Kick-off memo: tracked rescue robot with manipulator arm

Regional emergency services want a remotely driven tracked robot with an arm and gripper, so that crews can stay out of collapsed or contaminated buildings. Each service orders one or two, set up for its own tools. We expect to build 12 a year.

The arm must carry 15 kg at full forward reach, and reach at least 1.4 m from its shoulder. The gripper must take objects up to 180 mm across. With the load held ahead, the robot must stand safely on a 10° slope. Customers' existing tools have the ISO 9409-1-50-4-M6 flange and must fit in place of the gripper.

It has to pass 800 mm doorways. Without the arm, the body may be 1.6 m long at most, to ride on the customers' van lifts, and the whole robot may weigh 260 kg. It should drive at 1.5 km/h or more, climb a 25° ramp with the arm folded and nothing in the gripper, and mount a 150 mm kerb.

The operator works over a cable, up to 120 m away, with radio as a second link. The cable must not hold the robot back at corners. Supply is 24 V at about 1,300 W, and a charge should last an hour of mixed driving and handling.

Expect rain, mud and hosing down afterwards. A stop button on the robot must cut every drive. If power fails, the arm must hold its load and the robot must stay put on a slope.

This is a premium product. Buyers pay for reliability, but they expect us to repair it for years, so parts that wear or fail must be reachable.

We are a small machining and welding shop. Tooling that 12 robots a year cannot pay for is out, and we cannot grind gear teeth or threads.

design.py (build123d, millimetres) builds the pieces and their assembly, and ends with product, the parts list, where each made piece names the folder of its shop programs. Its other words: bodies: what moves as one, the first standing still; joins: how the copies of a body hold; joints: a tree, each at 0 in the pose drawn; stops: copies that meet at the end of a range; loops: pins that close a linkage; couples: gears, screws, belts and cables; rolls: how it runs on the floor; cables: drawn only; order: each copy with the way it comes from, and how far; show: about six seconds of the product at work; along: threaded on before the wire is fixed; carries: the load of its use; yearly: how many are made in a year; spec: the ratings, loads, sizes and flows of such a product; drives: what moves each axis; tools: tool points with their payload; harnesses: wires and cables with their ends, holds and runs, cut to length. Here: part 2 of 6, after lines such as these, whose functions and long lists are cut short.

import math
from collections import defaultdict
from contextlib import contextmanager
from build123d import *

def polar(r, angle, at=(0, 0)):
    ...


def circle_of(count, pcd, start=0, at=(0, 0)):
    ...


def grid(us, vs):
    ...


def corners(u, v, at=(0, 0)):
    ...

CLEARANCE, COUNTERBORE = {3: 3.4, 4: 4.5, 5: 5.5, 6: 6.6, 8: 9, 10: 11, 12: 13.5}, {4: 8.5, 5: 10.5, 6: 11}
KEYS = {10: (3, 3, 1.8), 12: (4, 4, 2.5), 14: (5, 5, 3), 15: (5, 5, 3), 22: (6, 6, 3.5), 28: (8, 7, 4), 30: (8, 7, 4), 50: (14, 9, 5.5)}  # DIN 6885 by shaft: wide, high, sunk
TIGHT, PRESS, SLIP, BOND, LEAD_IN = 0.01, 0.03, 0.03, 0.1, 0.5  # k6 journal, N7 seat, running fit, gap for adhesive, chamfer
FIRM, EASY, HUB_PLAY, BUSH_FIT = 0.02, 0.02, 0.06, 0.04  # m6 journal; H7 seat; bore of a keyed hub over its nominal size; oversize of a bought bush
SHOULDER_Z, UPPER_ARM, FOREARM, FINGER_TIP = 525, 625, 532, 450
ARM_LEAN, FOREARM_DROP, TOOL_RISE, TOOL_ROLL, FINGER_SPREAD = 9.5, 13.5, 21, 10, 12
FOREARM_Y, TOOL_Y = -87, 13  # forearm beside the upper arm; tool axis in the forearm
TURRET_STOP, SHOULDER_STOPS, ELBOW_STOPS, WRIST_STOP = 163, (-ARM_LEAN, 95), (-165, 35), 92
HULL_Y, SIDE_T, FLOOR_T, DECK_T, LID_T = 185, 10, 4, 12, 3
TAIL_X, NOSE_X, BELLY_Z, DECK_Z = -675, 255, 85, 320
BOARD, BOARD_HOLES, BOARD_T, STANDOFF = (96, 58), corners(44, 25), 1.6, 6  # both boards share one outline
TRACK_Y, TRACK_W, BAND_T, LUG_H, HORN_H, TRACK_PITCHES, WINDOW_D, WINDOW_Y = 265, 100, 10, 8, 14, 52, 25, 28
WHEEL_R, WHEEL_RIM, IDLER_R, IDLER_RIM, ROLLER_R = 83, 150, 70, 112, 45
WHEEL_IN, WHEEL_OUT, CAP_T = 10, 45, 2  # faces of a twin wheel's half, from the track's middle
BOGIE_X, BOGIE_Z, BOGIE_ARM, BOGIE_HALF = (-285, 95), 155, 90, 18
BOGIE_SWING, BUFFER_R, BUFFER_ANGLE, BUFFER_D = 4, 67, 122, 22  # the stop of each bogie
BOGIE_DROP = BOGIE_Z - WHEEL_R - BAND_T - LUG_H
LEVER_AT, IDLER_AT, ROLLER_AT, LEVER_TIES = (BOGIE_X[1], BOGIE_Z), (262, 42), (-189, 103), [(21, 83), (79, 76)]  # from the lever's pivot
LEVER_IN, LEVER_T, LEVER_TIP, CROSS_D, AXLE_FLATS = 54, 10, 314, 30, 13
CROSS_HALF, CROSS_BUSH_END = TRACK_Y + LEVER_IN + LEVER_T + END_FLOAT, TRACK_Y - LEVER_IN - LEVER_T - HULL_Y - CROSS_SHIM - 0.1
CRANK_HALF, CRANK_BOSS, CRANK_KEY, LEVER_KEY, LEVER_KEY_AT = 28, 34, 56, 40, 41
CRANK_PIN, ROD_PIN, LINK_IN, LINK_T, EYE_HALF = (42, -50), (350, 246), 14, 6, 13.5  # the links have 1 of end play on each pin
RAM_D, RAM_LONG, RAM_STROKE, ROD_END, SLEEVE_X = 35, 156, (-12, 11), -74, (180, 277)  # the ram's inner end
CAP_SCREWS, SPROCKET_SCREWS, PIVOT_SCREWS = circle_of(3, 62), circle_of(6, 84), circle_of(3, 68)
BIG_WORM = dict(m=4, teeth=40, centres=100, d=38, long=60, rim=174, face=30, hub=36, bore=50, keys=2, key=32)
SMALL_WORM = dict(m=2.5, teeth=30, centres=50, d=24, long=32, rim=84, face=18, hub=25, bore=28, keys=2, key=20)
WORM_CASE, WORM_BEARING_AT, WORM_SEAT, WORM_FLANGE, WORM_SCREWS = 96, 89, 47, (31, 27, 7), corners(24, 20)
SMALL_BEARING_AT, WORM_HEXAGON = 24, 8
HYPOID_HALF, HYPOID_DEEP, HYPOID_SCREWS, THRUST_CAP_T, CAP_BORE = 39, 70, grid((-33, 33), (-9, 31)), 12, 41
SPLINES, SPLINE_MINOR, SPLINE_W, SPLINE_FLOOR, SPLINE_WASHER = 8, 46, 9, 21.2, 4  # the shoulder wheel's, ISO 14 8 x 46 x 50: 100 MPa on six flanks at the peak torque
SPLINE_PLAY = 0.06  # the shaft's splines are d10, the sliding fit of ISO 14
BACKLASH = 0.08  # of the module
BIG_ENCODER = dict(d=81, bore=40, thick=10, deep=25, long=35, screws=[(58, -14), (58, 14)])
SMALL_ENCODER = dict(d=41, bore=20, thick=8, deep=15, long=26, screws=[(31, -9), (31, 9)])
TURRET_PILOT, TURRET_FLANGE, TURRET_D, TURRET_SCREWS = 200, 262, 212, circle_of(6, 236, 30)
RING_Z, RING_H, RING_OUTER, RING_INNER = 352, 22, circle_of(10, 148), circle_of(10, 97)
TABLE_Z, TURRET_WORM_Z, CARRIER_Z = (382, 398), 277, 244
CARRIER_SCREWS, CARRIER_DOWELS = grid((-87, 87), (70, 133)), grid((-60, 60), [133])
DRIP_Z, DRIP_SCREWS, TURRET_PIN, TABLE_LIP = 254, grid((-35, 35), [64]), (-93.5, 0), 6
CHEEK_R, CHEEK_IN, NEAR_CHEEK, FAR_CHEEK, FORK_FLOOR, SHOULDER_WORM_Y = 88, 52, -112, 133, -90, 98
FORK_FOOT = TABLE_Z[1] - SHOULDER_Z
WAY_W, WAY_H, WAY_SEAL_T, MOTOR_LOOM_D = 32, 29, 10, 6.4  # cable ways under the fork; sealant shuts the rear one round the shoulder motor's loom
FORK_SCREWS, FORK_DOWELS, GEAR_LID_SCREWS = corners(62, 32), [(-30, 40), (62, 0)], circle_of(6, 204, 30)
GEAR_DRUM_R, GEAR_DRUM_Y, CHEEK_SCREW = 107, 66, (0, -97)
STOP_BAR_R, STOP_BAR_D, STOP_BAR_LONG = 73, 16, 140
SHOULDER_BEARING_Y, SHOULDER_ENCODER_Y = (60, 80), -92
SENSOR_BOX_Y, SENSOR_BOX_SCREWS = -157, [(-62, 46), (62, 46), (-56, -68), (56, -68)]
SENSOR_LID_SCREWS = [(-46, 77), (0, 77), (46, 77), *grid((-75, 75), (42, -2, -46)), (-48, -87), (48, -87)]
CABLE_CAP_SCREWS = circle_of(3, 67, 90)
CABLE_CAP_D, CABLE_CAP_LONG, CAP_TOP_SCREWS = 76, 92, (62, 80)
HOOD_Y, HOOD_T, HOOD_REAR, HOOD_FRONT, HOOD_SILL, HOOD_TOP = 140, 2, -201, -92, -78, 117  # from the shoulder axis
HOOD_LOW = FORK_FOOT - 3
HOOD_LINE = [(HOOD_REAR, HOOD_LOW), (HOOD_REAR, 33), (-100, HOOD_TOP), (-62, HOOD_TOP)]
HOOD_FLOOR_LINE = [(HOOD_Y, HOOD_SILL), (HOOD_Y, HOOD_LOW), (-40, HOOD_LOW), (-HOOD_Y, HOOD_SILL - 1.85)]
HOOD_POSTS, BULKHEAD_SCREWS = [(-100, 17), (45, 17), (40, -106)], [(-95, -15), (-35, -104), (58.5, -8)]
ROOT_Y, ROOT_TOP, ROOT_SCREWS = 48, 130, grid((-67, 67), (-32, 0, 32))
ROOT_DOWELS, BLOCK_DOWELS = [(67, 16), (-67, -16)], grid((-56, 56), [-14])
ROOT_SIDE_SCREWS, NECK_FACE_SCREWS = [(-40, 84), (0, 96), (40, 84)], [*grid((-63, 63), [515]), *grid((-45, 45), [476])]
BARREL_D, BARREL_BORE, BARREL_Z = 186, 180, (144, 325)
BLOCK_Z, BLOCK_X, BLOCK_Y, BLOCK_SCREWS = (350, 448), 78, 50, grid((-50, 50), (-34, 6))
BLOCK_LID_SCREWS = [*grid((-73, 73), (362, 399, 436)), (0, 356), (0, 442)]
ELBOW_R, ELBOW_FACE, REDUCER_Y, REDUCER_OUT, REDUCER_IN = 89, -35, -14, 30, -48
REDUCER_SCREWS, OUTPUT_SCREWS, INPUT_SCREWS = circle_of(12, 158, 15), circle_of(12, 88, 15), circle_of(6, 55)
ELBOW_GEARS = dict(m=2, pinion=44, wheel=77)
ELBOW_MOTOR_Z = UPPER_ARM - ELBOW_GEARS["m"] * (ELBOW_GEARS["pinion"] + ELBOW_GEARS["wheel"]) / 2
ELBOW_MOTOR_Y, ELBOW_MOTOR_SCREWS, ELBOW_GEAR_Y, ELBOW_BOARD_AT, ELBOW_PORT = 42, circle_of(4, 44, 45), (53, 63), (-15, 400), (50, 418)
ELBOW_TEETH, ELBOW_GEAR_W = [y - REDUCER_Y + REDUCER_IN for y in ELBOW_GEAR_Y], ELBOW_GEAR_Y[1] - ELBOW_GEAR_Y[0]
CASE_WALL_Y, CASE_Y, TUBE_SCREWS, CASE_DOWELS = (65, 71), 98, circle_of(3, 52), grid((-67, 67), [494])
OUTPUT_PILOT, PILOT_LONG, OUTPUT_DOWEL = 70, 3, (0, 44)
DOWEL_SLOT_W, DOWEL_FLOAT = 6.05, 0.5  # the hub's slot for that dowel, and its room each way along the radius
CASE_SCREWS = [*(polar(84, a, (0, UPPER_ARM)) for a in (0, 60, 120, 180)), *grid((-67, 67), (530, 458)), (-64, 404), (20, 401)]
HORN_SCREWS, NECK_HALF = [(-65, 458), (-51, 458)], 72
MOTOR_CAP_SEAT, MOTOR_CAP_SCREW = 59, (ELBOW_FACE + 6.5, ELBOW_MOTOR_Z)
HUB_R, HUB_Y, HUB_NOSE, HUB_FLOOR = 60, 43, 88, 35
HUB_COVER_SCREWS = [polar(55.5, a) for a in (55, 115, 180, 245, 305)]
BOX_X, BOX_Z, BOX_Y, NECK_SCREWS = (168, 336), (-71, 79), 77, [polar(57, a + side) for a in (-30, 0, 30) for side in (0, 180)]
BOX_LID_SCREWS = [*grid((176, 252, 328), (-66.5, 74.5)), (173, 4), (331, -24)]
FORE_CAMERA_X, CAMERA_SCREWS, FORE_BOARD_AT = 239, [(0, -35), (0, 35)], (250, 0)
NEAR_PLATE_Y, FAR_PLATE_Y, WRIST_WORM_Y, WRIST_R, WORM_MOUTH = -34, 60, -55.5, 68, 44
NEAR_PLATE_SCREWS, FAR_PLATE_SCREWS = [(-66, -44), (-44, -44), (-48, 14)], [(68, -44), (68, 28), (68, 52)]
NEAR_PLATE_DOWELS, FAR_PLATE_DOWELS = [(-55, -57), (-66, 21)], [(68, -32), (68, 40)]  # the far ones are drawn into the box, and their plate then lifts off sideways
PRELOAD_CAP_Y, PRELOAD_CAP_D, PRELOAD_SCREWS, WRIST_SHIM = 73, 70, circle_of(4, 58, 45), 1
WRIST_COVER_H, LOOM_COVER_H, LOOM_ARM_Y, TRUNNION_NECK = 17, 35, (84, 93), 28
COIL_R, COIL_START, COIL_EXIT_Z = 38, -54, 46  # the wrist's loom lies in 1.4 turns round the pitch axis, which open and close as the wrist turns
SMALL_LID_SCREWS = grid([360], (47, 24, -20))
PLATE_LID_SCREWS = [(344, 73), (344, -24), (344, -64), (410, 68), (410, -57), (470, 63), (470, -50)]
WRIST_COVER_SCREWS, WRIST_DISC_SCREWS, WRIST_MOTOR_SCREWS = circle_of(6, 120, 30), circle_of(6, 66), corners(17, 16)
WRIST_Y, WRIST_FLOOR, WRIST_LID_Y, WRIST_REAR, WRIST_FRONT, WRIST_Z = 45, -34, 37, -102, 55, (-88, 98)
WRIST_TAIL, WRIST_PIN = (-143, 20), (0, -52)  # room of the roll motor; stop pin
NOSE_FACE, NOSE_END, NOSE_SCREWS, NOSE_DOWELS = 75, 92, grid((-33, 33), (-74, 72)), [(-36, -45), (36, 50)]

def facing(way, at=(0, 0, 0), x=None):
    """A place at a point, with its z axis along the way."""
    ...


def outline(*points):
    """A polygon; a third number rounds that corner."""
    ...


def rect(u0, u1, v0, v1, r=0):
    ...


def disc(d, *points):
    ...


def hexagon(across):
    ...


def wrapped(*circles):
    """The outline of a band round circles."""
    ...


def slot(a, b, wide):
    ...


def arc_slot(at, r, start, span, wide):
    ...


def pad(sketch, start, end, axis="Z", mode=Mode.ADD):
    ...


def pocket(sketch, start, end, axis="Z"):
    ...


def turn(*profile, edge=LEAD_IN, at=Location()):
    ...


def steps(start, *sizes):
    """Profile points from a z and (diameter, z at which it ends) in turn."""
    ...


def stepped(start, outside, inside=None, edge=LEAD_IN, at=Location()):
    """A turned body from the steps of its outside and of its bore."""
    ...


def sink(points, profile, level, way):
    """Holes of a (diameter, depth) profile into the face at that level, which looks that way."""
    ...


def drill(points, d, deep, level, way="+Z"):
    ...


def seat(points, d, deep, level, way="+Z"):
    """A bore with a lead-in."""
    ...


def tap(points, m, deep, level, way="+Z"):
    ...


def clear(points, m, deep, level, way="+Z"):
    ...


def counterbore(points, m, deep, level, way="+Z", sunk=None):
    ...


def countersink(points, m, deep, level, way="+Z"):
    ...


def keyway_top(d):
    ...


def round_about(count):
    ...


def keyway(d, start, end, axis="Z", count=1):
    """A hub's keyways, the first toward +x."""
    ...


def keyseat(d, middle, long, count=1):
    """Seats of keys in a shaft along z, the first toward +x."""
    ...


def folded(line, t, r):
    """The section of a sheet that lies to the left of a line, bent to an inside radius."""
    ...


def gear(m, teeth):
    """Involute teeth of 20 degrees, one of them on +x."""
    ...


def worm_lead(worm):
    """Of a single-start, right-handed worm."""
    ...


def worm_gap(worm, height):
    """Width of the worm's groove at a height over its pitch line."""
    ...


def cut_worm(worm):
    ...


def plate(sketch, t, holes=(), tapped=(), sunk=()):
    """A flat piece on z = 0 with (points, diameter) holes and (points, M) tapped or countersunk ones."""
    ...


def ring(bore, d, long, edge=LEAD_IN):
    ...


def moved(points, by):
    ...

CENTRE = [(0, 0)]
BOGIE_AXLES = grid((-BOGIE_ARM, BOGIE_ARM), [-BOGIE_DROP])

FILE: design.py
def make_bogie():
    swing = [(*polar(r, BUFFER_ANGLE + side * BOGIE_SWING), BUFFER_D / 2) for r, side in ((BUFFER_R, 1), (BUFFER_R, -1), (2 * BUFFER_R, -1), (2 * BUFFER_R, 1))]
    with BuildSketch() as beam:
        add(wrapped((*BOGIE_AXLES[0], 29), (*BOGIE_AXLES[1], 29), (0, 0, 20.5)))
        add(wrapped((0, 0, 16), *((*polar(BUFFER_R + 2, BUFFER_ANGLE + side * 20), 7) for side in (-1, 1))))  # the fork round its stop
        fillet([beam.vertices().sort_by_distance((x, z, 0))[0] for x, z in ((-26, 9), (11, 17))], 10.5)
        add(wrapped(*swing), mode=Mode.SUBTRACT)
    with BuildPart() as bogie:
        pad(beam.sketch, -6, 6, "Y")
        pad(disc(58, *BOGIE_AXLES), -BOGIE_HALF, BOGIE_HALF, "Y")
        pad(disc(41), -BOGIE_HALF, BOGIE_HALF, "Y")
        pocket(slot((-30, -BOGIE_DROP), (30, -BOGIE_DROP), 28), -6, 6, "Y")
        drill(BOGIE_AXLES, 41, 2 * BOGIE_HALF, BOGIE_HALF, "+Y")
        seat(CENTRE, 34, 2 * BOGIE_HALF, BOGIE_HALF, "+Y")
        seat(BOGIE_AXLES, 47 - PRESS, 14, BOGIE_HALF, "+Y")  # 6204 bearings
        seat(BOGIE_AXLES, 47 - PRESS, 14, -BOGIE_HALF, "-Y")
    return bogie.part


def make_bogie_stop():  # z = 0 on the hull's side
    middle = TRACK_Y - HULL_Y
    with BuildPart() as stop:
        stepped(0, [(36, 8), (20, middle - 8), (14, middle + 8)])
        tap(CENTRE, 10, 20, 0, "-Z")
    return stop.part


PIVOT_END = TRACK_Y - HULL_Y + BOGIE_HALF + 0.2


def make_bogie_pivot():
    with BuildPart() as pivot:
        stepped(-8, [(30 - 0.06, 0), (41, PIVOT_END - 2 * BOGIE_HALF - 0.4), (CROSS_D - SLIP, PIVOT_END)], edge=0)
        chamfer(pivot.edges().group_by(Axis.Z)[0] + pivot.edges().group_by(Axis.Z)[-1], LEAD_IN)
        pad(wrapped(*((*p, 11) for p in PIVOT_SCREWS)), 0, 8)
        clear(PIVOT_SCREWS, 8, 8, 8)
        tap(CENTRE, 8, 18, PIVOT_END)
        drill(CENTRE, 21, 58, -8, "-Z")  # lightening
    return pivot.part


def make_pivot_cap():
    with BuildPart() as cap:
        turn((9, 0), (41, 0), (41, 8), (22, 16), (22, 26), (9, 26))
    return cap.part


def make_wheel_hub():
    with BuildPart() as hub:
        stepped(WHEEL_IN, [(WHEEL_RIM, WHEEL_OUT)], [(WHEEL_RIM - 6, BOGIE_HALF), (20.03, 30), (46, WHEEL_OUT)])
        pocket(disc(WHEEL_RIM - 6) - disc(27), BOGIE_HALF, BOGIE_HALF + 2)
        pocket(disc(WHEEL_RIM - 6) - disc(54), BOGIE_HALF, WHEEL_OUT - 9)
        pocket(disc(WHEEL_RIM - 6) - disc(71), BOGIE_HALF, WHEEL_OUT - 3.5)
        tap(CAP_SCREWS, 4, 9, WHEEL_OUT)
    return hub.part


def tyre(rim, r):
    with BuildPart() as piece:
        turn((rim + BOND, WHEEL_IN), (2 * r - 4, WHEEL_IN), (2 * r, WHEEL_IN + 2), (2 * r, WHEEL_OUT - 3), (2 * r - 6, WHEEL_OUT), (rim + BOND, WHEEL_OUT))
    return piece.part


def make_wheel_tyre():
    return tyre(WHEEL_RIM, WHEEL_R)


def make_idler_tyre():
    return tyre(IDLER_RIM, IDLER_R)


def make_wheel_cap():
    return plate(disc(100), CAP_T, [(CAP_SCREWS, CLEARANCE[4])])


def make_idler_cap():
    return plate(disc(100), CAP_T, [(CAP_SCREWS, CLEARANCE[4]), (CENTRE, 32)])


def make_roller_cap():
    return plate(disc(86), CAP_T, [(CAP_SCREWS, CLEARANCE[4]), (CENTRE, 32)])


def make_wheel_axle():
    with BuildPart() as axle:
        stepped(-42, [(16, -29), (13, -25), (20 + TIGHT, 25), (13, 29), (16, 42)])
    return axle.part


def make_bearing_spacer():
    return ring(20.2, 27, 8)


def free_wheel(d, waist, bore):
    stepped(-WHEEL_OUT, [(d, -WHEEL_IN), (waist, WHEEL_IN), (d, WHEEL_OUT)], [(bore, 14 - WHEEL_OUT), (41, WHEEL_OUT - 14), (bore, WHEEL_OUT)])  # 6204 bearings
    tap(CAP_SCREWS, 4, 12, WHEEL_OUT)
    tap(CAP_SCREWS, 4, 12, -WHEEL_OUT, "-Z")


def make_idler_hub():
    with BuildPart() as hub:
        free_wheel(IDLER_RIM, 104, 47 - PRESS)
        for turned in round_about(3):
            pocket(turned * arc_slot(CENTRE[0], 38, 25, 70, 20.5), -WHEEL_OUT, WHEEL_OUT)
    return hub.part


def make_top_roller():
    with BuildPart() as roller:
        free_wheel(2 * ROLLER_R, 56, 47 - 3 * PRESS)
    return roller.part


def make_idler_axle():
    face, end = LEVER_IN + LEVER_T - 0.5, LEVER_IN + LEVER_T + 11
    with BuildPart() as axle:
        stepped(-end, [(12, -face), (20 + TIGHT, 14 - WHEEL_OUT), (25, 19 - WHEEL_OUT), (18, WHEEL_OUT - 19), (25, WHEEL_OUT - 14), (20 + TIGHT, face), (12, end)])
        for y, z in corners(1, 1):
            pocket(rect(-12, 12, *sorted((y * AXLE_FLATS / 2, y * 12))), *sorted((z * LEVER_IN, z * face)))  # flats, which slide in the levers
        tap(grid([0], (-LEVER_IN - LEVER_T / 2, LEVER_IN + LEVER_T / 2)), 5, 22, 11, "+X")  # for the tension screws
    return axle.part


def make_track_lever():
    x, z = IDLER_AT
    with BuildPart() as lever:
        pad(wrapped((*ROLLER_AT, 25), (0, 0, 28), (LEVER_TIP - 17, z - 6, 17), (LEVER_TIP - 17, z + 7, 17)), 0, LEVER_T, "Y")
        pocket(outline((-172, 101, 5.5), (-26, 22, 6), (10, 78, 6)), 0, LEVER_T, "Y")
        pocket(outline((92, 18, 6), (210, 34, 5.5), (210, 52, 5.5), (92, 66, 6)), 0, LEVER_T, "Y")
        pocket(slot((x - 35, z), (x + 26, z), AXLE_FLATS + 0.3), 0, LEVER_T, "Y")  # the idler backs off by 27 for the track to go on
        drill([(44, 36)], 24, LEVER_T, 0, "-Y")
        pocket(Pos(*ROLLER_AT) * (disc(20.3) & slot((-20, 0), (20, 0), AXLE_FLATS + 0.3)), 0, LEVER_T, "Y")
        clear(LEVER_TIES, 8, LEVER_T, 0, "-Y")
        drill(CENTRE, CROSS_D + SLIP, LEVER_T, 0, "-Y")
        keyway(CROSS_D, 0, LEVER_T, "Y")
        clear([(LEVER_T / 2, z)], 5, 26, LEVER_TIP, "+X")
    return lever.part


def post(d, long, m, deep):
    with BuildPart() as piece:
        pad(disc(d), 0, long)
        tap(CENTRE, m, deep, long)
        tap(CENTRE, m, deep, 0, "-Z")
    return piece.part


def make_lever_tie():
    return post(16, 2 * LEVER_IN, 8, 14)


def make_cross_shaft():
    with BuildPart() as shaft:
        Cylinder(CROSS_D / 2, 2 * CROSS_HALF)
        keyseat(CROSS_D, 0, CRANK_KEY)
        for track, lever in corners(TRACK_Y, LEVER_KEY_AT):
            keyseat(CROSS_D, track + lever, LEVER_KEY)
        tap(CENTRE, 10, 20, CROSS_HALF)
        tap(CENTRE, 10, 20, -CROSS_HALF, "-Z")
    return shaft.part


def make_cross_shaft_bush():
    with BuildPart() as bush:
        stepped(-SIDE_T, [(40.07, 0), (48, CROSS_BUSH_END)], [(CROSS_D + 0.16, CROSS_BUSH_END)])  # 0.1 of play is left once it is pressed in
    return bush.part


def make_lever_sleeve():  # a lever's welded hub
    with BuildPart() as sleeve:
        stepped(BOGIE_HALF + 0.2, [(42, LEVER_IN)], [(CROSS_D + 0.1, LEVER_IN)])
        keyway(CROSS_D, BOGIE_HALF, LEVER_IN)
    return sleeve.part


def make_end_washer():
    return plate(disc(40), 3, [(CENTRE, CLEARANCE[10])])


def make_lever_crank():
    with BuildSketch() as arm:
        add(wrapped((0, 0, 26), (*CRANK_PIN, 14)))
        add(wrapped((0, 0, 26), (CRANK_BOSS - 4, -12, 4), (CRANK_BOSS - 4, 5, 4)))  # the set screw's boss, square to its drill
        fillet(arm.vertices().sort_by_distance((CRANK_BOSS, -7, 0))[0], 10.5)
    with BuildPart() as crank:
        pad(arm.sketch, -EYE_HALF, EYE_HALF, "Y")
        pad(disc(48), -CRANK_HALF, CRANK_HALF, "Y")
        seat(CENTRE, CROSS_D + SLIP, 2 * CRANK_HALF, CRANK_HALF, "+Y")
        seat([CRANK_PIN], 12, 2 * EYE_HALF, EYE_HALF, "+Y")
        keyway(CROSS_D, -CRANK_HALF, CRANK_HALF, "Y")
        tap(CENTRE, 6, CRANK_BOSS - CROSS_D / 2, CRANK_BOSS, "+X")
    return crank.part


def make_lever_ram():  # the crosshead of the links, so that the actuator only pushes and pulls; z = 0 on its pin
    with BuildPart() as ram:
        stepped(-RAM_LONG, [(RAM_D - SLIP, 14)], [(26, ROD_END), (0, 14)])
        tap(CENTRE, 10, 16, ROD_END, "-Z")
        for side in (-1, 1):
            pocket(rect(-RAM_D, RAM_D, *sorted((side * EYE_HALF, side * RAM_D))), -48, 14)
        drill(CENTRE, 12, 2 * EYE_HALF, EYE_HALF, "+Y")
    return ram.part


LINK_FOOT = moved([CRANK_PIN], LEVER_AT)[0]
LINK_LONG = math.dist(LINK_FOOT, ROD_PIN)


def make_lever_link():
    with BuildPart() as link:
        pad(wrapped((0, 0, 13), (LINK_LONG - 62, -26, 14), (LINK_LONG, 0, 15)), 0, LINK_T, "Y")
        pocket(slot((LINK_LONG - 58, -14), (LINK_LONG - 28, -5), 15), 0, LINK_T, "Y")
        pocket(slot((LINK_LONG - 150, -6), (LINK_LONG - 86, -12), 15), 0, LINK_T, "Y")
        drill([(0, 0), (LINK_LONG, 0)], 12, LINK_T, 0, "-Y")
    return link.part


# ================================================================ worm sets
def wheel_flank(worm, r, h, side):
    """The angle of the flank that the worm leaves on the tooth on +x, at a radius and at a height off the wheel's middle."""
    def reach(angle):
        x, y = polar(r, angle)
        toward = worm["centres"] - x
        half = (worm_gap(worm, math.hypot(toward, h) - worm["d"] / 2) - BACKLASH * worm["m"]) / 2
        along = side * half + worm["m"] / 2 * math.atan2(h, toward)
        return side * (angle - (y - along) / worm_lead(worm) * 360 / worm["teeth"])

    return side * min(reach(angle) for angle in range(-30, 31))


def wheel_gap(worm, h):
    """The section of a tooth gap at that height."""
    root, out = worm["centres"] - math.sqrt((worm["d"] / 2 + 1.2 * worm["m"]) ** 2 - h ** 2), worm["rim"] / 2 + 0.3
    near, far = ([(*polar(r, wheel_flank(worm, r, h, side) + (side < 0) * 360 / worm["teeth"]), h) for r in (root, (root + out) / 2, out)] for side in (1, -1))
    return Face(Wire([Edge.make_three_point_arc(*near), Edge.make_line(near[2], far[2]), Edge.make_three_point_arc(*far[::-1]), Edge.make_line(far[0], near[0])]))


def worm_wheel(worm, hub_d, web=None, splined=False):
    """Its throated rim wraps the worm, so that the teeth bear along lines."""
    face, hub, bore = worm["face"] / 2, worm["hub"] / 2, (SPLINE_MINOR if splined else worm["bore"]) + HUB_PLAY
    gap = loft([wheel_gap(worm, (face + 0.3) * k / 2) for k in range(-2, 3)])
    with BuildPart() as wheel:
        pad(disc(worm["rim"]), -face, face)
        Torus(worm["centres"], worm["d"] / 2 - worm["m"], mode=Mode.SUBTRACT)
        add([turned * gap for turned in round_about(worm["teeth"])], mode=Mode.SUBTRACT)
        for side in (-1, 1) if web else ():
            pocket(disc(worm["rim"] - 10 * worm["m"]), *sorted((side * web / 2, side * face)))
        stepped(-hub, [(hub_d, hub)])
        drill(circle_of(6, 102, 15) if web else (), 22, 2 * face, face)
        seat(CENTRE, bore, 2 * hub, hub)
        seat(CENTRE, bore, 1, -hub, "-Z")
        for turned in round_about(SPLINES * splined):
            pocket(turned * slot((0, 0), (hub_d, 0), SPLINE_W + SLIP) & disc(worm["bore"] + HUB_PLAY), -hub, hub)
        keyway(worm["bore"], -hub, hub, count=0 if splined else worm["keys"])
    return wheel.part


def big_worm():
    half, crest, end = BIG_WORM["long"] / 2, BIG_WORM["d"] + 2 * BIG_WORM["m"], WORM_BEARING_AT
    with BuildPart() as worm:
        stepped(-end, [(25 + FIRM, 15 - end), (29.5, 21 - end), (27.5, -half), (crest, half), (27.5, end - 21), (29.5, end - 15), (25 + FIRM, end)], [(0, end - 54), (15, end)])
        keyway(15, end - 50, end)
        cut_worm(BIG_WORM)
    return worm.part


def small_worm():
    half, crest, at = SMALL_WORM["long"] / 2, SMALL_WORM["d"] + 2 * SMALL_WORM["m"], SMALL_BEARING_AT
    with BuildPart() as worm:
        stepped(-at - 8.5, [(10 + TIGHT, -at), (15, -half), (crest, half), (15, at), (10 + TIGHT, at + 12)])
        pad(hexagon(WORM_HEXAGON), at + 12, at + 28)
        cut_worm(SMALL_WORM)
    return worm.part


def flange_outline(u, v, r=0):
    return rect(-u, u, -v, v, r)


def make_worm_cap():
    with BuildPart() as cap:
        stepped(WORM_BEARING_AT - WORM_CASE, [(WORM_SEAT - 0.1, 1)], [(CAP_BORE, 1)])
        pad(flange_outline(*WORM_FLANGE), 0, 6)
        clear(WORM_SCREWS, 6, 6, 6)
    return cap.part


def make_thrust_cap():  # holds the shoulder's worm against the arm's weight, 7.4 kN, with or without the motor that it carries
    with BuildPart() as cap:
        pad(rect(-HYPOID_HALF, HYPOID_HALF, -WORM_FLANGE[1], 38, WORM_FLANGE[2]), -THRUST_CAP_T, 0)
        stepped(-1, [(WORM_SEAT - 0.1, 3)])
        seat(CENTRE, CAP_BORE, THRUST_CAP_T + 3, -THRUST_CAP_T, "-Z")
        countersink(WORM_SCREWS, 6, THRUST_CAP_T, -THRUST_CAP_T, "-Z")
        tap(HYPOID_SCREWS, 6, THRUST_CAP_T, -THRUST_CAP_T, "-Z")
    return cap.part


def make_worm_shim():  # faced to set the bearings' preload
    return ring(CAP_BORE, WORM_SEAT - 0.2, 4)


def worm_bore(at, screws):
    """The seats of a big worm that lies along x, with the screws of its cap and motor."""
    for level, way in ((WORM_CASE, "+X"), (-WORM_CASE, "-X")):
        drill([at], WORM_SEAT - 0.5, WORM_CASE, level, way)
        seat([at], WORM_SEAT - PRESS, 24, level, way)
        tap(moved(screws, at), 6, 16, level, way)


# ================================================================ turret and shoulder
def make_worm_carrier():
    top = DECK_Z - DECK_T
    with BuildPart() as carrier:
        pad(outline((-WORM_CASE, 61), (-30, 50), (30, 50), (WORM_CASE, 61), (WORM_CASE, 142), (-WORM_CASE, 142)), CARRIER_Z, top)
        pocket(rect(-WORM_CASE, WORM_CASE, 128, 142), CARRIER_Z, top - 20)
        pocket(disc(BIG_WORM["rim"] + 10), DRIP_Z, top)
        worm_bore((BIG_WORM["centres"], TURRET_WORM_Z), [(v, u) for u, v in WORM_SCREWS])
        tap(CARRIER_SCREWS, 8, 15, top)
        drill(CARRIER_DOWELS, 7.98, 14, top)
        tap(DRIP_SCREWS, 4, DRIP_Z - CARRIER_Z, CARRIER_Z, "-Z")
        tap([(v, u) for u, v in BIG_ENCODER["screws"]], 3, 7, CARRIER_Z, "-Z")
    return carrier.part


def make_drip_plate():  # keeps the wheel's grease off the boards
    return plate(disc(BIG_WORM["rim"] + 8), 1, [(CENTRE, 72), (DRIP_SCREWS, CLEARANCE[4])])

def make_turret_base():
    with BuildPart() as base:
        stepped(DECK_Z - 8, [(TURRET_PILOT - 0.06, DECK_Z), (TURRET_FLANGE, DECK_Z + 10), (TURRET_D, TABLE_Z[0] - 1)],
                [(188, RING_Z - 15), (134, RING_Z), (165, RING_Z + 6), (196, TABLE_Z[0] - 1)])
        clear(TURRET_SCREWS, 8, 10, DECK_Z + 10)
        tap(RING_OUTER, 5, 12, RING_Z)
        drill([TURRET_PIN], 7.98, 14, RING_Z + 6)
    return base.part


def make_turret_table():
    low, top = TABLE_Z
    lug = polar(-TURRET_PIN[0], TURRET_STOP)[1] - 4
    with BuildPart() as table:
        stepped(low - 22, [(195.4, low - 9), (191, low - 5), (195.4, low), (TURRET_D, top), (56, top + TABLE_LIP)], [(180, low), (50, top + TABLE_LIP)])  # groove of the O-ring; the lip keeps rain out of the shaft
        pocket(disc(TURRET_D) - rect(0, TURRET_D, -lug, lug), low - 22, low - 12)  # leaves the lug that meets the stop pin
        counterbore(RING_INNER, 5, top - low, top)
        tap(FORK_SCREWS, 10, top - low, top)
        drill(FORK_DOWELS, 7.98, top - low, top)
    return table.part


def make_turret_shaft():
    top, hub = RING_Z + RING_H, BIG_WORM["hub"] / 2
    with BuildPart() as shaft:
        stepped(CARRIER_Z - 11, [(40 - BOND, CARRIER_Z), (50, TURRET_WORM_Z - hub + 2), (50 + TIGHT, TURRET_WORM_Z + hub), (56, top - 6), (80 - SLIP, top),
                                 (108, TABLE_Z[0]), (50 - SLIP, TABLE_Z[0] + 5)], [(32, TURRET_WORM_Z + hub + 4), (42, TABLE_Z[0] + 5)])
        keyseat(50, TURRET_WORM_Z + 1, BIG_WORM["key"], BIG_WORM["keys"])
        clear(RING_INNER, 5, 8, TABLE_Z[0])
    return shaft.part


def gear_drum(wall=0):
    """The case of the shoulder's wheel, flat behind where the motor sits."""
    with BuildSketch(mode=Mode.PRIVATE) as sketch:
        add(disc(2 * (GEAR_DRUM_R - wall)) & rect(0.6 * wall - WORM_CASE, 200, -200, 200))
        fillet(sketch.vertices().group_by(Axis.X)[0], 20)
    return sketch.sketch


BAR_ASIDE = math.degrees(math.asin((ROOT_Y + STOP_BAR_D / 2) / STOP_BAR_R))
STOP_BARS = [polar(STOP_BAR_R, 90 - ARM_LEAN - at + side * BAR_ASIDE) for at, side in zip(SHOULDER_STOPS, (1, -1))]  # the arm root's flanks meet them


def make_shoulder_fork():
    with BuildPart() as fork:
        pad(rect(-CHEEK_R, CHEEK_R, FORK_FOOT, 0) + disc(2 * CHEEK_R), NEAR_CHEEK, GEAR_DRUM_Y, "Y")
        with BuildSketch(mode=Mode.PRIVATE) as case:
            add(rect(-WORM_CASE, WORM_CASE, FORK_FOOT, 0) + gear_drum())
            fillet(case.vertices().sort_by_distance((WORM_CASE, -47, 0))[0], 20)
        pad(case.sketch, GEAR_DRUM_Y, FAR_CHEEK, "Y")
        pad(case.sketch & rect(-CHEEK_R, CHEEK_R, 0, GEAR_DRUM_R + 1), CHEEK_IN, GEAR_DRUM_Y, "Y")
        pocket(rect(-CHEEK_IN, CHEEK_IN, FORK_FLOOR, 120, 10.5), -CHEEK_R, CHEEK_R, "X")
        pocket(rect(-CHEEK_R, CHEEK_R, FORK_FOOT, -92), NEAR_CHEEK, -98, "Y")
        pocket(gear_drum(10), SHOULDER_BEARING_Y[1], FAR_CHEEK, "Y")  # room of the worm wheel
        pocket(gear_drum(10) - disc(98), GEAR_DRUM_Y + 5, SHOULDER_BEARING_Y[1], "Y")
        pocket(disc(140), NEAR_CHEEK, SHOULDER_ENCODER_Y, "Y")  # room of the encoder
        pocket(disc(92), SHOULDER_ENCODER_Y, -SHOULDER_BEARING_Y[1], "Y")
        lightening = [polar(64, a) for a in (-35, -7, 21, 49, 77, 105, 175, 203)]
        pocket(disc(26, *lightening), CHEEK_IN + 5, GEAR_DRUM_Y + 5, "Y")
        pocket(disc(22, *(polar(58.5, a) for a in (-30, -3, 24, 51, 172, 199, 226))), SHOULDER_ENCODER_Y, -CHEEK_IN - 6, "Y")  # lightening
        pocket(rect(24, 78, -90, -57, 10.5) + rect(-78, -24, -90, -57, 10.5), FORK_FOOT, -82)  # lightening
        for side, way in ((1, "+Y"), (-1, "-Y")):
            seat(CENTRE, 80 - PRESS, 20, side * SHOULDER_BEARING_Y[1], way)  # 32010 bearing
            seat(CENTRE, 72, 8, side * SHOULDER_BEARING_Y[0], way)  # lip seal
        worm_bore((SHOULDER_WORM_Y, -BIG_WORM["centres"]), WORM_SCREWS)
        drill(STOP_BARS, STOP_BAR_D - 0.02, STOP_BAR_LONG, GEAR_DRUM_Y + 5, "+Y")
        pocket(slot((0, 0), (0, -76), WAY_W) + slot((0, 0), (-100, 0), WAY_W) + disc(60), FORK_FOOT, FORK_FOOT + WAY_H)  # cable ways
        pocket(disc(WAY_W, (0, -76)), FORK_FOOT, -76)
        pocket(slot((0, -64), (0, -72), 28), NEAR_CHEEK, -62, "Y")
        clear(FORK_SCREWS, 10, FORK_FLOOR - FORK_FOOT, FORK_FLOOR)
        drill(FORK_DOWELS, 8.02, 13, FORK_FOOT, "-Z")
        tap(GEAR_LID_SCREWS, 4, 10, FAR_CHEEK, "+Y")
        tap(SENSOR_BOX_SCREWS, 5, 11, NEAR_CHEEK, "-Y")
        tap([(v, u) for u, v in BIG_ENCODER["screws"]], 3, 8, SHOULDER_ENCODER_Y, "-Y")
        tap(BULKHEAD_SCREWS, 5, 9, -CHEEK_R, "-X")
        tap([CHEEK_SCREW], 4, 10, CHEEK_R)
    return fork.part


def cable_way_seal():
    return plate(rect(-WAY_W / 2, WAY_W / 2, 0, WAY_H), WAY_SEAL_T, [([(0, MOUNT_H + MOTOR_LOOM_D / 2)], MOTOR_LOOM_D + BOND)])


def make_gear_lid():
    return plate(gear_drum(), HOOD_T, [(GEAR_LID_SCREWS, CLEARANCE[4])])


def make_shoulder_shaft():
    near, far = SHOULDER_BEARING_Y[1], SHOULDER_WORM_Y + BIG_WORM["hub"] / 2
    with BuildPart() as flats:
        for side in (-1, 1):
            pad(rect(*sorted((side * (SPLINE_W - SPLINE_PLAY) / 2, side * 30)), near - 3.2, far + 5, 3.2), SPLINE_FLOOR, 30, "X")
    with BuildPart() as shaft:
        stepped(SHOULDER_ENCODER_Y - 11, [(40 - BOND, SHOULDER_ENCODER_Y), (50, 3 - near), (50 + TIGHT, far - 1), (40, far + 14)], [(30, far + 14)])
        add([turned * flats.part for turned in round_about(SPLINES)], mode=Mode.SUBTRACT)
        keyseat(50, 0, 80)
        pocket(slot((0, -14), (0, 10), 22), -30, 0, "X")  # the cable leaves here
    return shaft.part


def make_spline_washer():
    return ring(40.5, 62, SPLINE_WASHER)


def make_seal_sleeve():  # faced to set the bearings' preload
    return ring(50 + HUB_PLAY, 60, SHOULDER_BEARING_Y[0] - ROOT_Y)


def sensor_outline(wall=0, r=8):
    x, low, high, cut = 80 - wall, wall - 92, 82 - wall, 30 - 0.6 * wall
    return outline((-x, low, r + 6), (x, low, r + 6), (x, high - cut, r), (x - cut, high, r), (cut - x, high, r), (-x, high - cut, r))


def make_sensor_box():
    with BuildPart() as box:
        pad(sensor_outline(), SENSOR_BOX_Y, NEAR_CHEEK, "Y")
        pocket(sensor_outline(10, 8.5), SENSOR_BOX_Y, NEAR_CHEEK - 4, "Y")
        pocket(wrapped((0, 0, 62), (0, -60, 20)), SENSOR_BOX_Y, NEAR_CHEEK, "Y")
        clear(SENSOR_BOX_SCREWS, 5, 4, NEAR_CHEEK, "+Y")
        tap(SENSOR_LID_SCREWS, 4, 9, SENSOR_BOX_Y, "-Y")
    return box.part


def make_sensor_lid():
    return plate(sensor_outline(), LID_T, [(SENSOR_LID_SCREWS + CABLE_CAP_SCREWS, CLEARANCE[4]), (CENTRE, 54)])


def make_cable_cap():
    d, long = CABLE_CAP_D, CABLE_CAP_LONG
    with BuildPart() as cap:
        turn((58, 0), (d, 0), (d, long - 2), (d - 4, long), (0, long), (0, long - 4), (58, long - 4))
        tap(CABLE_CAP_SCREWS, 4, 11, 0, "-Z")
        tap(grid([0], CAP_TOP_SCREWS), 4, 10, d / 2, "+Y")
    return cap.part


def make_hood_bulkhead():
    y, low, drum = HOOD_Y - 3, FORK_FOOT + 1, GEAR_DRUM_Y - 0.5
    shape = outline((-y, HOOD_SILL), (-40, low), (-16, low), (-16, low + 28, 4), (16, low + 28, 4), (16, low), (drum, low), (drum, 63, 1), (y, 63), (y, HOOD_TOP - 3), (-y, HOOD_TOP - 3))
    return plate(shape, LID_T, [(BULKHEAD_SCREWS, CLEARANCE[5])], sunk=[(HOOD_POSTS, 4)])


HOOD_POST_LONG = -CHEEK_R - LID_T - HOOD_REAR - HOOD_T


def make_hood_post():
    return post(10, HOOD_POST_LONG, 4, 12)


def make_hood_back():
    with BuildPart() as back:
        pad(folded(HOOD_LINE[::-1], HOOD_T, 4), HOOD_T - HOOD_Y, HOOD_Y - HOOD_T, "Y")
        pocket(outline(*HOOD_FLOOR_LINE[2:], (-HOOD_Y, HOOD_LOW)), HOOD_REAR, HOOD_REAR + HOOD_T, "X")
        pocket(rect(-80, 0, -ROOT_Y - 4, ROOT_Y + 4, 6), HOOD_TOP - 5, HOOD_TOP + 5)  # the upright arm's screws pass here
        clear(HOOD_POSTS, 4, HOOD_T, HOOD_REAR, "-X")
    return back.part


def make_hood_side():
    return plate(outline((HOOD_REAR, HOOD_SILL), (HOOD_FRONT, HOOD_SILL), (HOOD_FRONT, 35, 60), (HOOD_LINE[3][0], 100, 20), HOOD_LINE[3], (*HOOD_LINE[2], 6), (*HOOD_LINE[1], 6)), HOOD_T)


def make_hood_floor():
    with BuildPart() as floor:
        pad(folded(HOOD_FLOOR_LINE[::-1], HOOD_T, 4), HOOD_REAR + HOOD_T, -TURRET_D / 2 - 1, "X")
    return floor.part


# ================================================================ upper arm and elbow
def make_arm_root():
    with BuildPart() as root:
        pad(outline((-48, 0), (48, 0), (48, ROOT_TOP - 12, 10.5), (78, ROOT_TOP - 12), (78, ROOT_TOP), (-78, ROOT_TOP), (-78, ROOT_TOP - 12), (-48, ROOT_TOP - 12, 10.5)) + disc(96), -ROOT_Y, ROOT_Y, "Y")
        seat(CENTRE, 50 + HUB_PLAY, 2 * ROOT_Y, ROOT_Y, "+Y")
        pocket(rect(-KEYS[50][0] / 2, KEYS[50][0] / 2, -keyway_top(50), 0), -ROOT_Y, ROOT_Y, "Y")
        pocket(rect(-37, 37, -37, 37, 14), 55, ROOT_TOP)
        drill(CENTRE, 36, 55, 55)  # cable way
        clear(ROOT_SCREWS, 8, 12, ROOT_TOP)
        drill(ROOT_DOWELS, 8.02, 12, ROOT_TOP)
        tap(ROOT_SIDE_SCREWS, 5, 11, -ROOT_Y, "-Y")
    return root.part


def make_root_plate():
    return plate(rect(-32, 32, -24, 24, 2), 1)


def make_barrel_foot():
    with BuildPart() as foot:
        stepped(ROOT_TOP, [(BARREL_D + 3, ROOT_TOP + 5), (BARREL_D, BARREL_Z[0]), (BARREL_BORE - 0.2, BARREL_Z[0] + 5)], [(80, BARREL_Z[0] - 1), (BARREL_BORE - 8, BARREL_Z[0] + 5)])
        tap(ROOT_SCREWS, 8, 13, ROOT_TOP, "-Z")
        drill(ROOT_DOWELS, 7.98, 13, ROOT_TOP, "-Z")
        drill(BLOCK_SCREWS, 14, 13, ROOT_TOP, "-Z")  # the elbow housing's screws and their driver pass here
    return foot.part


def make_barrel():
    with BuildPart() as barrel:
        stepped(BARREL_Z[0], [(BARREL_D, BARREL_Z[1])], [(BARREL_BORE, BARREL_Z[1])])
    return barrel.part


def make_barrel_cone():
    low, top = BARREL_Z[1], BLOCK_Z[0]
    with BuildPart() as cone:
        turn(*steps(low - 5, (BARREL_BORE - 0.2, low), (BARREL_D, low + 4)), (160, top - 5), (160, top), (80, top), (80, top - 14), (148, top - 14), (BARREL_BORE - 8, low), (BARREL_BORE - 8, low - 5))
        clear(BLOCK_SCREWS, 8, 14, top)
        drill(BLOCK_DOWELS, 7.98, 14, top)
    return cone.part


ELBOW = (0, UPPER_ARM)


def elbow_outline(low, wall=0, r=0):
    """The round head on its neck."""
    half = NECK_HALF - wall
    with BuildSketch(mode=Mode.PRIVATE) as sketch:
        add(outline((-half, low, r), (half, low, r), (half, UPPER_ARM), (-half, UPPER_ARM)))
        add(disc(2 * (ELBOW_R - wall), ELBOW))
        fillet([v for v in sketch.vertices() if abs(abs(v.X) - half) < 0.01 and v.Y > low + r + 1], 20)
    return sketch.sketch


def make_elbow_housing():
    low, top = BLOCK_Z
    with BuildPart() as housing:
        pad(elbow_outline(top), ELBOW_FACE, BLOCK_Y, "Y")
        pad(outline((-BLOCK_X, low), (BLOCK_X, low), (BLOCK_X, top - 26, 12), (BLOCK_X + 12, top - 14), (BLOCK_X + 12, top), (-BLOCK_X, top)), -BLOCK_Y, BLOCK_Y, "Y")
        pad(outline((-BLOCK_X, top), (BLOCK_X + 12, top), (NECK_HALF, top + 8, 12), (NECK_HALF, top + 30), (-NECK_HALF, top + 30), (-NECK_HALF, top + 10, 12)), ELBOW_FACE, BLOCK_Y, "Y")
        pocket(rect(10 - BLOCK_X, BLOCK_X - 10, low + 12, top - 12, 10.5), -BLOCK_Y, BLOCK_Y - 6, "Y")  # room of the drive board
        pocket(disc(2 * ELBOW_R + 2, ELBOW), ELBOW_FACE, REDUCER_Y, "Y")
        seat([ELBOW], 140.1, BLOCK_Y - REDUCER_Y, REDUCER_Y, "-Y")
        tap(moved(REDUCER_SCREWS, ELBOW), 6, 17, REDUCER_Y, "-Y")
        motor = (0, ELBOW_MOTOR_Z)
        drill([motor], 54, ELBOW_MOTOR_Y - ELBOW_FACE, ELBOW_FACE, "-Y")
        seat([motor], MOTOR_CAP_SEAT, 12, ELBOW_FACE, "-Y")
        sink([MOTOR_CAP_SCREW], steps(0, (CLEARANCE[6], 31), (6, 45)), NECK_HALF, "+X")  # the cap's set screw
        seat([motor], 32, BLOCK_Y - ELBOW_MOTOR_Y, BLOCK_Y, "+Y")
        countersink(moved(ELBOW_MOTOR_SCREWS, motor), 4, BLOCK_Y - ELBOW_MOTOR_Y, BLOCK_Y, "+Y")
        for side in (-1, 1):
            pocket(slot((side * 47, 472), (side * 47, 530), 30), -20, BLOCK_Y, "Y")
        pocket(disc(158, ELBOW), 8, BLOCK_Y, "Y")
        drill([(0, -14)], 44, 12, low, "-Z")  # cable ways
        drill([(0, -14)], 20, ELBOW_MOTOR_Z - low, low, "-Z")
        drill([ELBOW_PORT], 24, 6, BLOCK_Y, "+Y")
        tap(BLOCK_SCREWS, 8, 12, low, "-Z")
        drill(BLOCK_DOWELS, 8.02, 12, low, "-Z")
        tap(NECK_FACE_SCREWS, 4, 10, ELBOW_FACE, "-Y")
        tap(BLOCK_LID_SCREWS, 4, 9, -BLOCK_Y, "-Y")
        tap(HORN_SCREWS, 5, 10, ELBOW_FACE, "-Y")
        tap(CASE_SCREWS, 4, 11, BLOCK_Y, "+Y")
        drill(CASE_DOWELS, 4.98, 9, BLOCK_Y, "+Y")
        tap(moved(BOARD_HOLES, ELBOW_BOARD_AT), 3, 6, BLOCK_Y, "+Y")
    return housing.part


def make_block_lid():
    return plate(rect(-BLOCK_X, BLOCK_X, *BLOCK_Z, 4), LID_T, [(BLOCK_LID_SCREWS, CLEARANCE[4])])


def make_elbow_horn():
    low = BLOCK_Z[1] + 1
    return plate(outline((-79, low), (-43, low), (-43, low + 18, 4), (-66, low + 18, 6), (-87, 547, 3), (-104, 544, 3)), 12, [(HORN_SCREWS, CLEARANCE[5])])


def make_elbow_ring():  # z = 0 on the reducer's seat
    lugs = [Rot(0, 0, angle) * (rect(0, 90, -11, 11) & disc(176)) - disc(140) for angle in (210, 270)]  # the forearm's hub stops on them
    with BuildSketch() as step:
        add([disc(146), *lugs])
        fillet([v for v in step.vertices() if v.Y < -1 and math.hypot(v.X, v.Y) < 74], 3.2)
    with BuildPart() as cover:
        stepped(0.5, [(2 * ELBOW_R + 1, 21)])
        pad(step.sketch, 21, 29.5)
        for lug, at in zip(lugs, ELBOW_STOPS):
            pad(lug - Rot(0, 0, ARM_LEAN - FOREARM_DROP - at) * hub_outline(), 29.5, 41)
        sink(CENTRE, steps(0, (175.4, 13.5), (140.6, 26.5), (120, 29)), 0.5, "-Z")
        clear(REDUCER_SCREWS, 6, 7, 21)
    return cover.part


def make_motor_cap():
    with BuildPart() as cap:
        stepped(-11, [(MOTOR_CAP_SEAT - 0.1, 0), (62, 46)], [(52.5, 43), (0, 46)])
    return cap.part


def make_elbow_gear():  # z = 0 on the reducer's input end
    start, end = ELBOW_TEETH
    with BuildPart() as wheel:
        pad(gear(ELBOW_GEARS["m"], ELBOW_GEARS["wheel"]), start, end)
        stepped(-4, [(70, start + 1)])
        seat(CENTRE, 64 + SLIP, 4, -4, "-Z")
        drill(CENTRE, 43, end, end)
        counterbore(INPUT_SCREWS, 4, end, end, sunk=end - 20)
        drill(circle_of(6, 108), 25, end - start, end)
    return wheel.part


def make_elbow_pinion():
    wide = ELBOW_GEAR_W
    with BuildPart() as pinion:
        pad(gear(ELBOW_GEARS["m"], ELBOW_GEARS["pinion"]), 0, wide)
        seat(CENTRE, 12 + SLIP, wide, 0, "-Z")
        keyway(12, 0, wide)
        drill(circle_of(4, 50, 45), 20, wide, wide)
    return pinion.part


def case_outline(wall=0):
    return elbow_outline(BLOCK_Z[0] + 46 + wall, wall, 12)


def make_gear_case():
    with BuildPart() as case:
        pad(case_outline(), BLOCK_Y, CASE_Y, "Y")
        pocket(disc(161, ELBOW) + rect(-62, 62, 440, UPPER_ARM, 11) + rect(-58, 32, 409, 460, 11), BLOCK_Y, CASE_WALL_Y[0], "Y")
        pocket(case_outline(9), CASE_WALL_Y[1], CASE_Y, "Y")  # cable room
        seat([ELBOW], 40, 6, CASE_WALL_Y[1], "+Y")
        drill(CASE_DOWELS, 5.02, 9, BLOCK_Y, "-Y")
        drill([ELBOW_PORT], 24, CASE_WALL_Y[1] - BLOCK_Y, CASE_WALL_Y[1], "+Y")
        tap(moved(TUBE_SCREWS, ELBOW), 4, 6, CASE_WALL_Y[1], "+Y")
        clear(CASE_SCREWS, 4, CASE_Y - BLOCK_Y, CASE_Y, "+Y")
    return case.part


def make_gear_case_lid():
    return plate(case_outline(), LID_T, [(CASE_SCREWS, CLEARANCE[4])])


def make_cable_tube():  # z = 0 on the gear case's wall
    end = FOREARM_Y + HUB_FLOOR - CASE_WALL_Y[1]
    with BuildPart() as tube:
        stepped(end - 9, [(20 - BOND, end), (39.8, -6), (40 - SLIP, 0), (62, 3)], [(16, end + 4), (34, 3)], edge=0)  # its play in the bush is more than that of the pilots together
        chamfer(tube.edges().group_by(Axis.Z)[0] + tube.edges().group_by(Axis.Z)[-1], LEAD_IN)
        clear(TUBE_SCREWS, 4, 3, 3)
    return tube.part


# ================================================================ forearm
def hub_outline():
    return wrapped((0, 0, HUB_R), (HUB_NOSE - 3, -39, 3), (HUB_NOSE - 3, 39, 3))


def make_forearm_hub():
    with BuildPart() as hub:
        pad(hub_outline(), -HUB_Y, HUB_Y, "Y")
        pocket(wrapped((0, 0, 51), (46, 0, 32)), -HUB_Y, HUB_FLOOR, "Y")
        drill(CENTRE, 44, HUB_Y - HUB_FLOOR, HUB_Y, "+Y")  # its bush centres the encoder's ring on the reader
        stepped(HUB_Y - 1, [(OUTPUT_PILOT - SLIP, HUB_Y + PILOT_LONG)], at=facing("+Y"))  # centres it in the reducer's output
        drill(CENTRE, 56, PILOT_LONG + 2, HUB_Y + PILOT_LONG, "+Y")
        pocket(Pos(*OUTPUT_DOWEL) * slot((0, -DOWEL_FLOAT), (0, DOWEL_FLOAT), DOWEL_SLOT_W), HUB_FLOOR, HUB_Y, "Y")  # the dowel only clocks it
        clear(OUTPUT_SCREWS, 6, HUB_Y - HUB_FLOOR, HUB_Y, "+Y")
        tap([(-u, v) for u, v in SMALL_ENCODER["screws"]], 3, HUB_Y + PILOT_LONG - HUB_FLOOR, HUB_Y + PILOT_LONG, "+Y")
        tap(HUB_COVER_SCREWS, 4, 9, -HUB_Y, "-Y")
        seat(CENTRE, 60, 36, HUB_NOSE, "+X")
    return hub.part


def make_hub_cover():
    with BuildPart() as cover:
        pad(hub_outline(), 0, LID_T)
        pad(wrapped((0, 0, 48), (72, 0, 14)), LID_T, 15)
        chamfer(cover.edges().group_by(Axis.Z)[-1], 2)
        pocket(wrapped((0, 0, 44), (68, 0, 11)), 0, 11)
        clear(HUB_COVER_SCREWS, 4, LID_T, LID_T)
    return cover.part


def make_forearm_neck():
    end = BOX_X[0]
    with BuildPart() as neck:
        turn((52, HUB_NOSE - 6), (59.8, HUB_NOSE - 6), (59.8, HUB_NOSE), (76, HUB_NOSE), (88, end - 8), (132, end - 8), (132, end), (83.9, end), (83.9, end + 4),
             (78, end + 4), (78, end - 8), (66, HUB_NOSE + 6), (52, HUB_NOSE + 6))
        clear(NECK_SCREWS, 8, 8, end)
    return neck.part


def make_forearm_box():
    (rear, front), (low, top) = BOX_X, BOX_Z
    with BuildPart() as box:
        pad(outline((rear, low, 8), (front, low), (front, top), (rear, top, 8)), -BOX_Y, BOX_Y, "Y")
        pocket(rect(rear + 12, front - 10, low + 9, top - 9, 10.5), -BOX_Y, BOX_Y, "Y")
        pocket(rect(front - 40, front + 20, 28, top - 9), -BOX_Y, NEAR_PLATE_Y - 0.6, "Y")  # the wrist motor passes here, and the worm plate covers the opening
        for y0, y1 in ((-BOX_Y, 13 - BOX_Y), (BOX_Y - 13, BOX_Y)):
            pocket(rect(front - 20, front + 20, -14, 14), y0, y1, "Y")  # cable ways
        seat(CENTRE, 84, 12, rear, "-X")
        tap(NECK_SCREWS, 8, 18, rear, "-X")
        clear(NEAR_PLATE_SCREWS + FAR_PLATE_SCREWS, 8, 10, front, "+X")
        drill(NEAR_PLATE_DOWELS, 6.02, 8, front, "+X")  # the dowels line up the wrist's two bearings
        drill(FAR_PLATE_DOWELS, 6.02, 10, front, "+X")
        tap(NEAR_PLATE_SCREWS + FAR_PLATE_SCREWS, 10, 12, rear, "-X")  # a driver passes here; plugged
        tap(BOX_LID_SCREWS, 4, 9, BOX_Y, "+Y")
        tap(BOX_LID_SCREWS, 4, 9, -BOX_Y, "-Y")
        tap(moved(CAMERA_SCREWS, (FORE_CAMERA_X, 0)), 5, 9, top)
        drill([(FORE_CAMERA_X, 0)], 16, 9, top)
    return box.part


def box_lid(tapped=()):
    return plate(rect(*BOX_X, *BOX_Z, 8), LID_T, [(BOX_LID_SCREWS, CLEARANCE[4])], tapped)


def make_forearm_lid():
    return box_lid()


def make_forearm_board_lid():
    return box_lid([(moved(BOARD_HOLES, FORE_BOARD_AT), 3)])


WRIST = (FOREARM, 0)


def side_plate_outline():
    rear, (low, top) = BOX_X[1], BOX_Z
    with BuildSketch(mode=Mode.PRIVATE) as sketch:
        add(outline((rear, low), (rear + 22, low, 20), (FOREARM, -50), (FOREARM + WORM_MOUTH, 0), (FOREARM + WORM_MOUTH, 69, 2.9), (FOREARM - 30, 69, 20), (rear + 22, top, 20), (rear, top)))
        add(disc(2 * WRIST_R - 5, WRIST) - rect(FOREARM + WORM_MOUTH, FOREARM + 90, 16, 90, 10.5))
        fillet(sketch.vertices().sort_by_distance((FOREARM - 37, -54, 0))[0], 12)
    return sketch.sketch


def side_plate(outer, inner, way, screws, dowels):
    pad(side_plate_outline(), *sorted((outer, inner)), "Y")
    pocket(slot((BOX_X[1] - 20, 0), (FOREARM - 56, 0), 28), *sorted((outer, outer - math.copysign(13, outer))), "Y")  # cable way
    tap(PLATE_LID_SCREWS + moved(WRIST_COVER_SCREWS[1:], WRIST), 4, 9, outer, way)
    pocket(rect(FOREARM + 10, FOREARM + 80, 30, 90) - disc(2 * NOSE_FACE - 2, WRIST), *sorted((inner, inner + math.copysign(4, inner))), "Y")  # the slip ring passes here
    tap(SMALL_LID_SCREWS, 3, 6, outer, way)
    tap(screws, 8, 18, BOX_X[1], "-X")
    drill(dowels, 5.98, 9, BOX_X[1], "-X")


def make_worm_plate():
    worm = (WRIST_WORM_Y, SMALL_WORM["centres"])
    groove = arc_slot(WRIST, -WRIST_PIN[1], 270 - WRIST_STOP + 0.3, 2 * WRIST_STOP - 0.6, 8.6)
    with BuildPart() as side:
        side_plate(-BOX_Y, NEAR_PLATE_Y, "-Y", NEAR_PLATE_SCREWS, NEAR_PLATE_DOWELS)
        pocket(rect(366, FOREARM - 60, -42, 28, 12), -BOX_Y, NEAR_PLATE_Y - 4, "Y")
        pocket(disc(SMALL_WORM["rim"] + 4, WRIST), -BOX_Y, NEAR_PLATE_Y - 12, "Y")
        pocket(groove, NEAR_PLATE_Y - 8, NEAR_PLATE_Y, "Y")  # the wrist's stop pin runs here
        drill([WRIST], 42, 12, NEAR_PLATE_Y, "+Y")
        seat([WRIST], 47 - PRESS, 9, NEAR_PLATE_Y, "+Y")
        drill([worm], 22, FOREARM - BOX_X[1], BOX_X[1], "-X")
        sink([worm], steps(0, (32, 9), (30.5, 12), (30 - TIGHT, WORM_MOUTH + SMALL_BEARING_AT + 9)), FOREARM + WORM_MOUTH, "+X")  # M32 x 1.5 plug, 7200 bearings
        tap(moved(WRIST_MOTOR_SCREWS, worm), 3, 9, BOX_X[1], "-X")
    return side.part


def make_cable_plate():
    with BuildPart() as side:
        side_plate(BOX_Y, FAR_PLATE_Y, "+Y", FAR_PLATE_SCREWS, FAR_PLATE_DOWELS)
        pocket(rect(368, FOREARM - 66, -44, 58, 12), BOX_Y - 13, BOX_Y, "Y")
        pocket(slot((FOREARM - 80, COIL_EXIT_Z), (FOREARM + 12, COIL_EXIT_Z), 17), BOX_Y - 10, BOX_Y, "Y")  # the loom leaves its coil here
        drill([WRIST], PRELOAD_CAP_D + 0.5, BOX_Y - PRELOAD_CAP_Y, BOX_Y, "+Y")
        seat([WRIST], 47 - TIGHT, PRELOAD_CAP_Y - FAR_PLATE_Y, PRELOAD_CAP_Y, "+Y")  # a light fit with no floor: the preload cap pushes the bearing's outer ring along it
        tap(moved(PRELOAD_SCREWS, WRIST), 4, 9.5, PRELOAD_CAP_Y, "+Y")
    return side.part


def make_preload_cap():  # pushes the far pitch bearing toward the near one, through a shim that is peeled to 0.02 of preload
    top = BOX_Y - PRELOAD_CAP_Y
    with BuildPart() as cap:
        stepped(FAR_PLATE_Y + 9 + WRIST_SHIM - PRELOAD_CAP_Y, [(47 - 0.1, 0), (PRELOAD_CAP_D, top)], [(42, top)])
        countersink(PRELOAD_SCREWS, 4, top, top)
    return cap.part


def plate_lid(opening, tapped=()):
    return plate(side_plate_outline() + disc(2 * WRIST_R, WRIST) - Pos(*WRIST) * opening, LID_T,
                 [(PLATE_LID_SCREWS + moved(WRIST_COVER_SCREWS, WRIST), CLEARANCE[4]), (SMALL_LID_SCREWS, CLEARANCE[3])], tapped)


def make_side_plate_lid():
    return plate_lid(disc(44) + slot((-40, 0), (0, 0), 24), [([(FOREARM + v, -u) for u, v in SMALL_ENCODER["screws"]], 3)])


def make_cable_plate_lid():
    return plate_lid(disc(106) - rect(WORM_MOUTH - 2, 90, 14, 90, 12.5))


def round_cover(high):
    with BuildPart() as cover:
        stepped(0, [(2 * WRIST_R, high)], [(106, high - 4), (56, high)], edge=1)
        counterbore(WRIST_COVER_SCREWS, 4, high, high, sunk=4)
        tap(WRIST_DISC_SCREWS, 3, 4, high)
    return cover.part


def make_wrist_cover():
    return round_cover(WRIST_COVER_H)


def make_loom_cover():  # the room of the wrist loom's coil
    return round_cover(LOOM_COVER_H)


def make_wrist_disc():
    return plate(disc(76) + Rot(0, 0, 160) * rect(30, 53, -6, 6, 1.5), 2, [(WRIST_DISC_SCREWS, CLEARANCE[3])])


COUPLING_AT = SMALL_BEARING_AT + 13
COUPLING_LONG = FOREARM - BOX_X[1] - COUPLING_AT - 5


def make_worm_coupling():
    long, across = COUPLING_LONG, WORM_HEXAGON + 0.1
    with BuildPart() as shaft:
        stepped(0, [(14, long - 38), (20, long)], [(across, 20), (0, long - 32), (12 + SLIP, long)])
        pocket(hexagon(across + 0.02), 0, 16)
        keyway(12, long - 26, long)
    return shaft.part

# ================================================================ wrist
def wrist_outline(front):
    (low, top), (tail, step) = WRIST_Z, WRIST_TAIL
    return outline((WRIST_REAR, low, 8), (front, low), (front, top), (-40, top, 20), (tail, top - 10, 8), (tail, step, 8), (WRIST_REAR, step, 10.5))


def wrist_panels(upper_end=8, lower_end=-12):
    """Where floor and lid are thinned, beside the motors."""
    return rect(WRIST_TAIL[0] + 11, upper_end, 37, 77, 10.5) + rect(WRIST_REAR + 11, lower_end, -77, -37, 10.5)
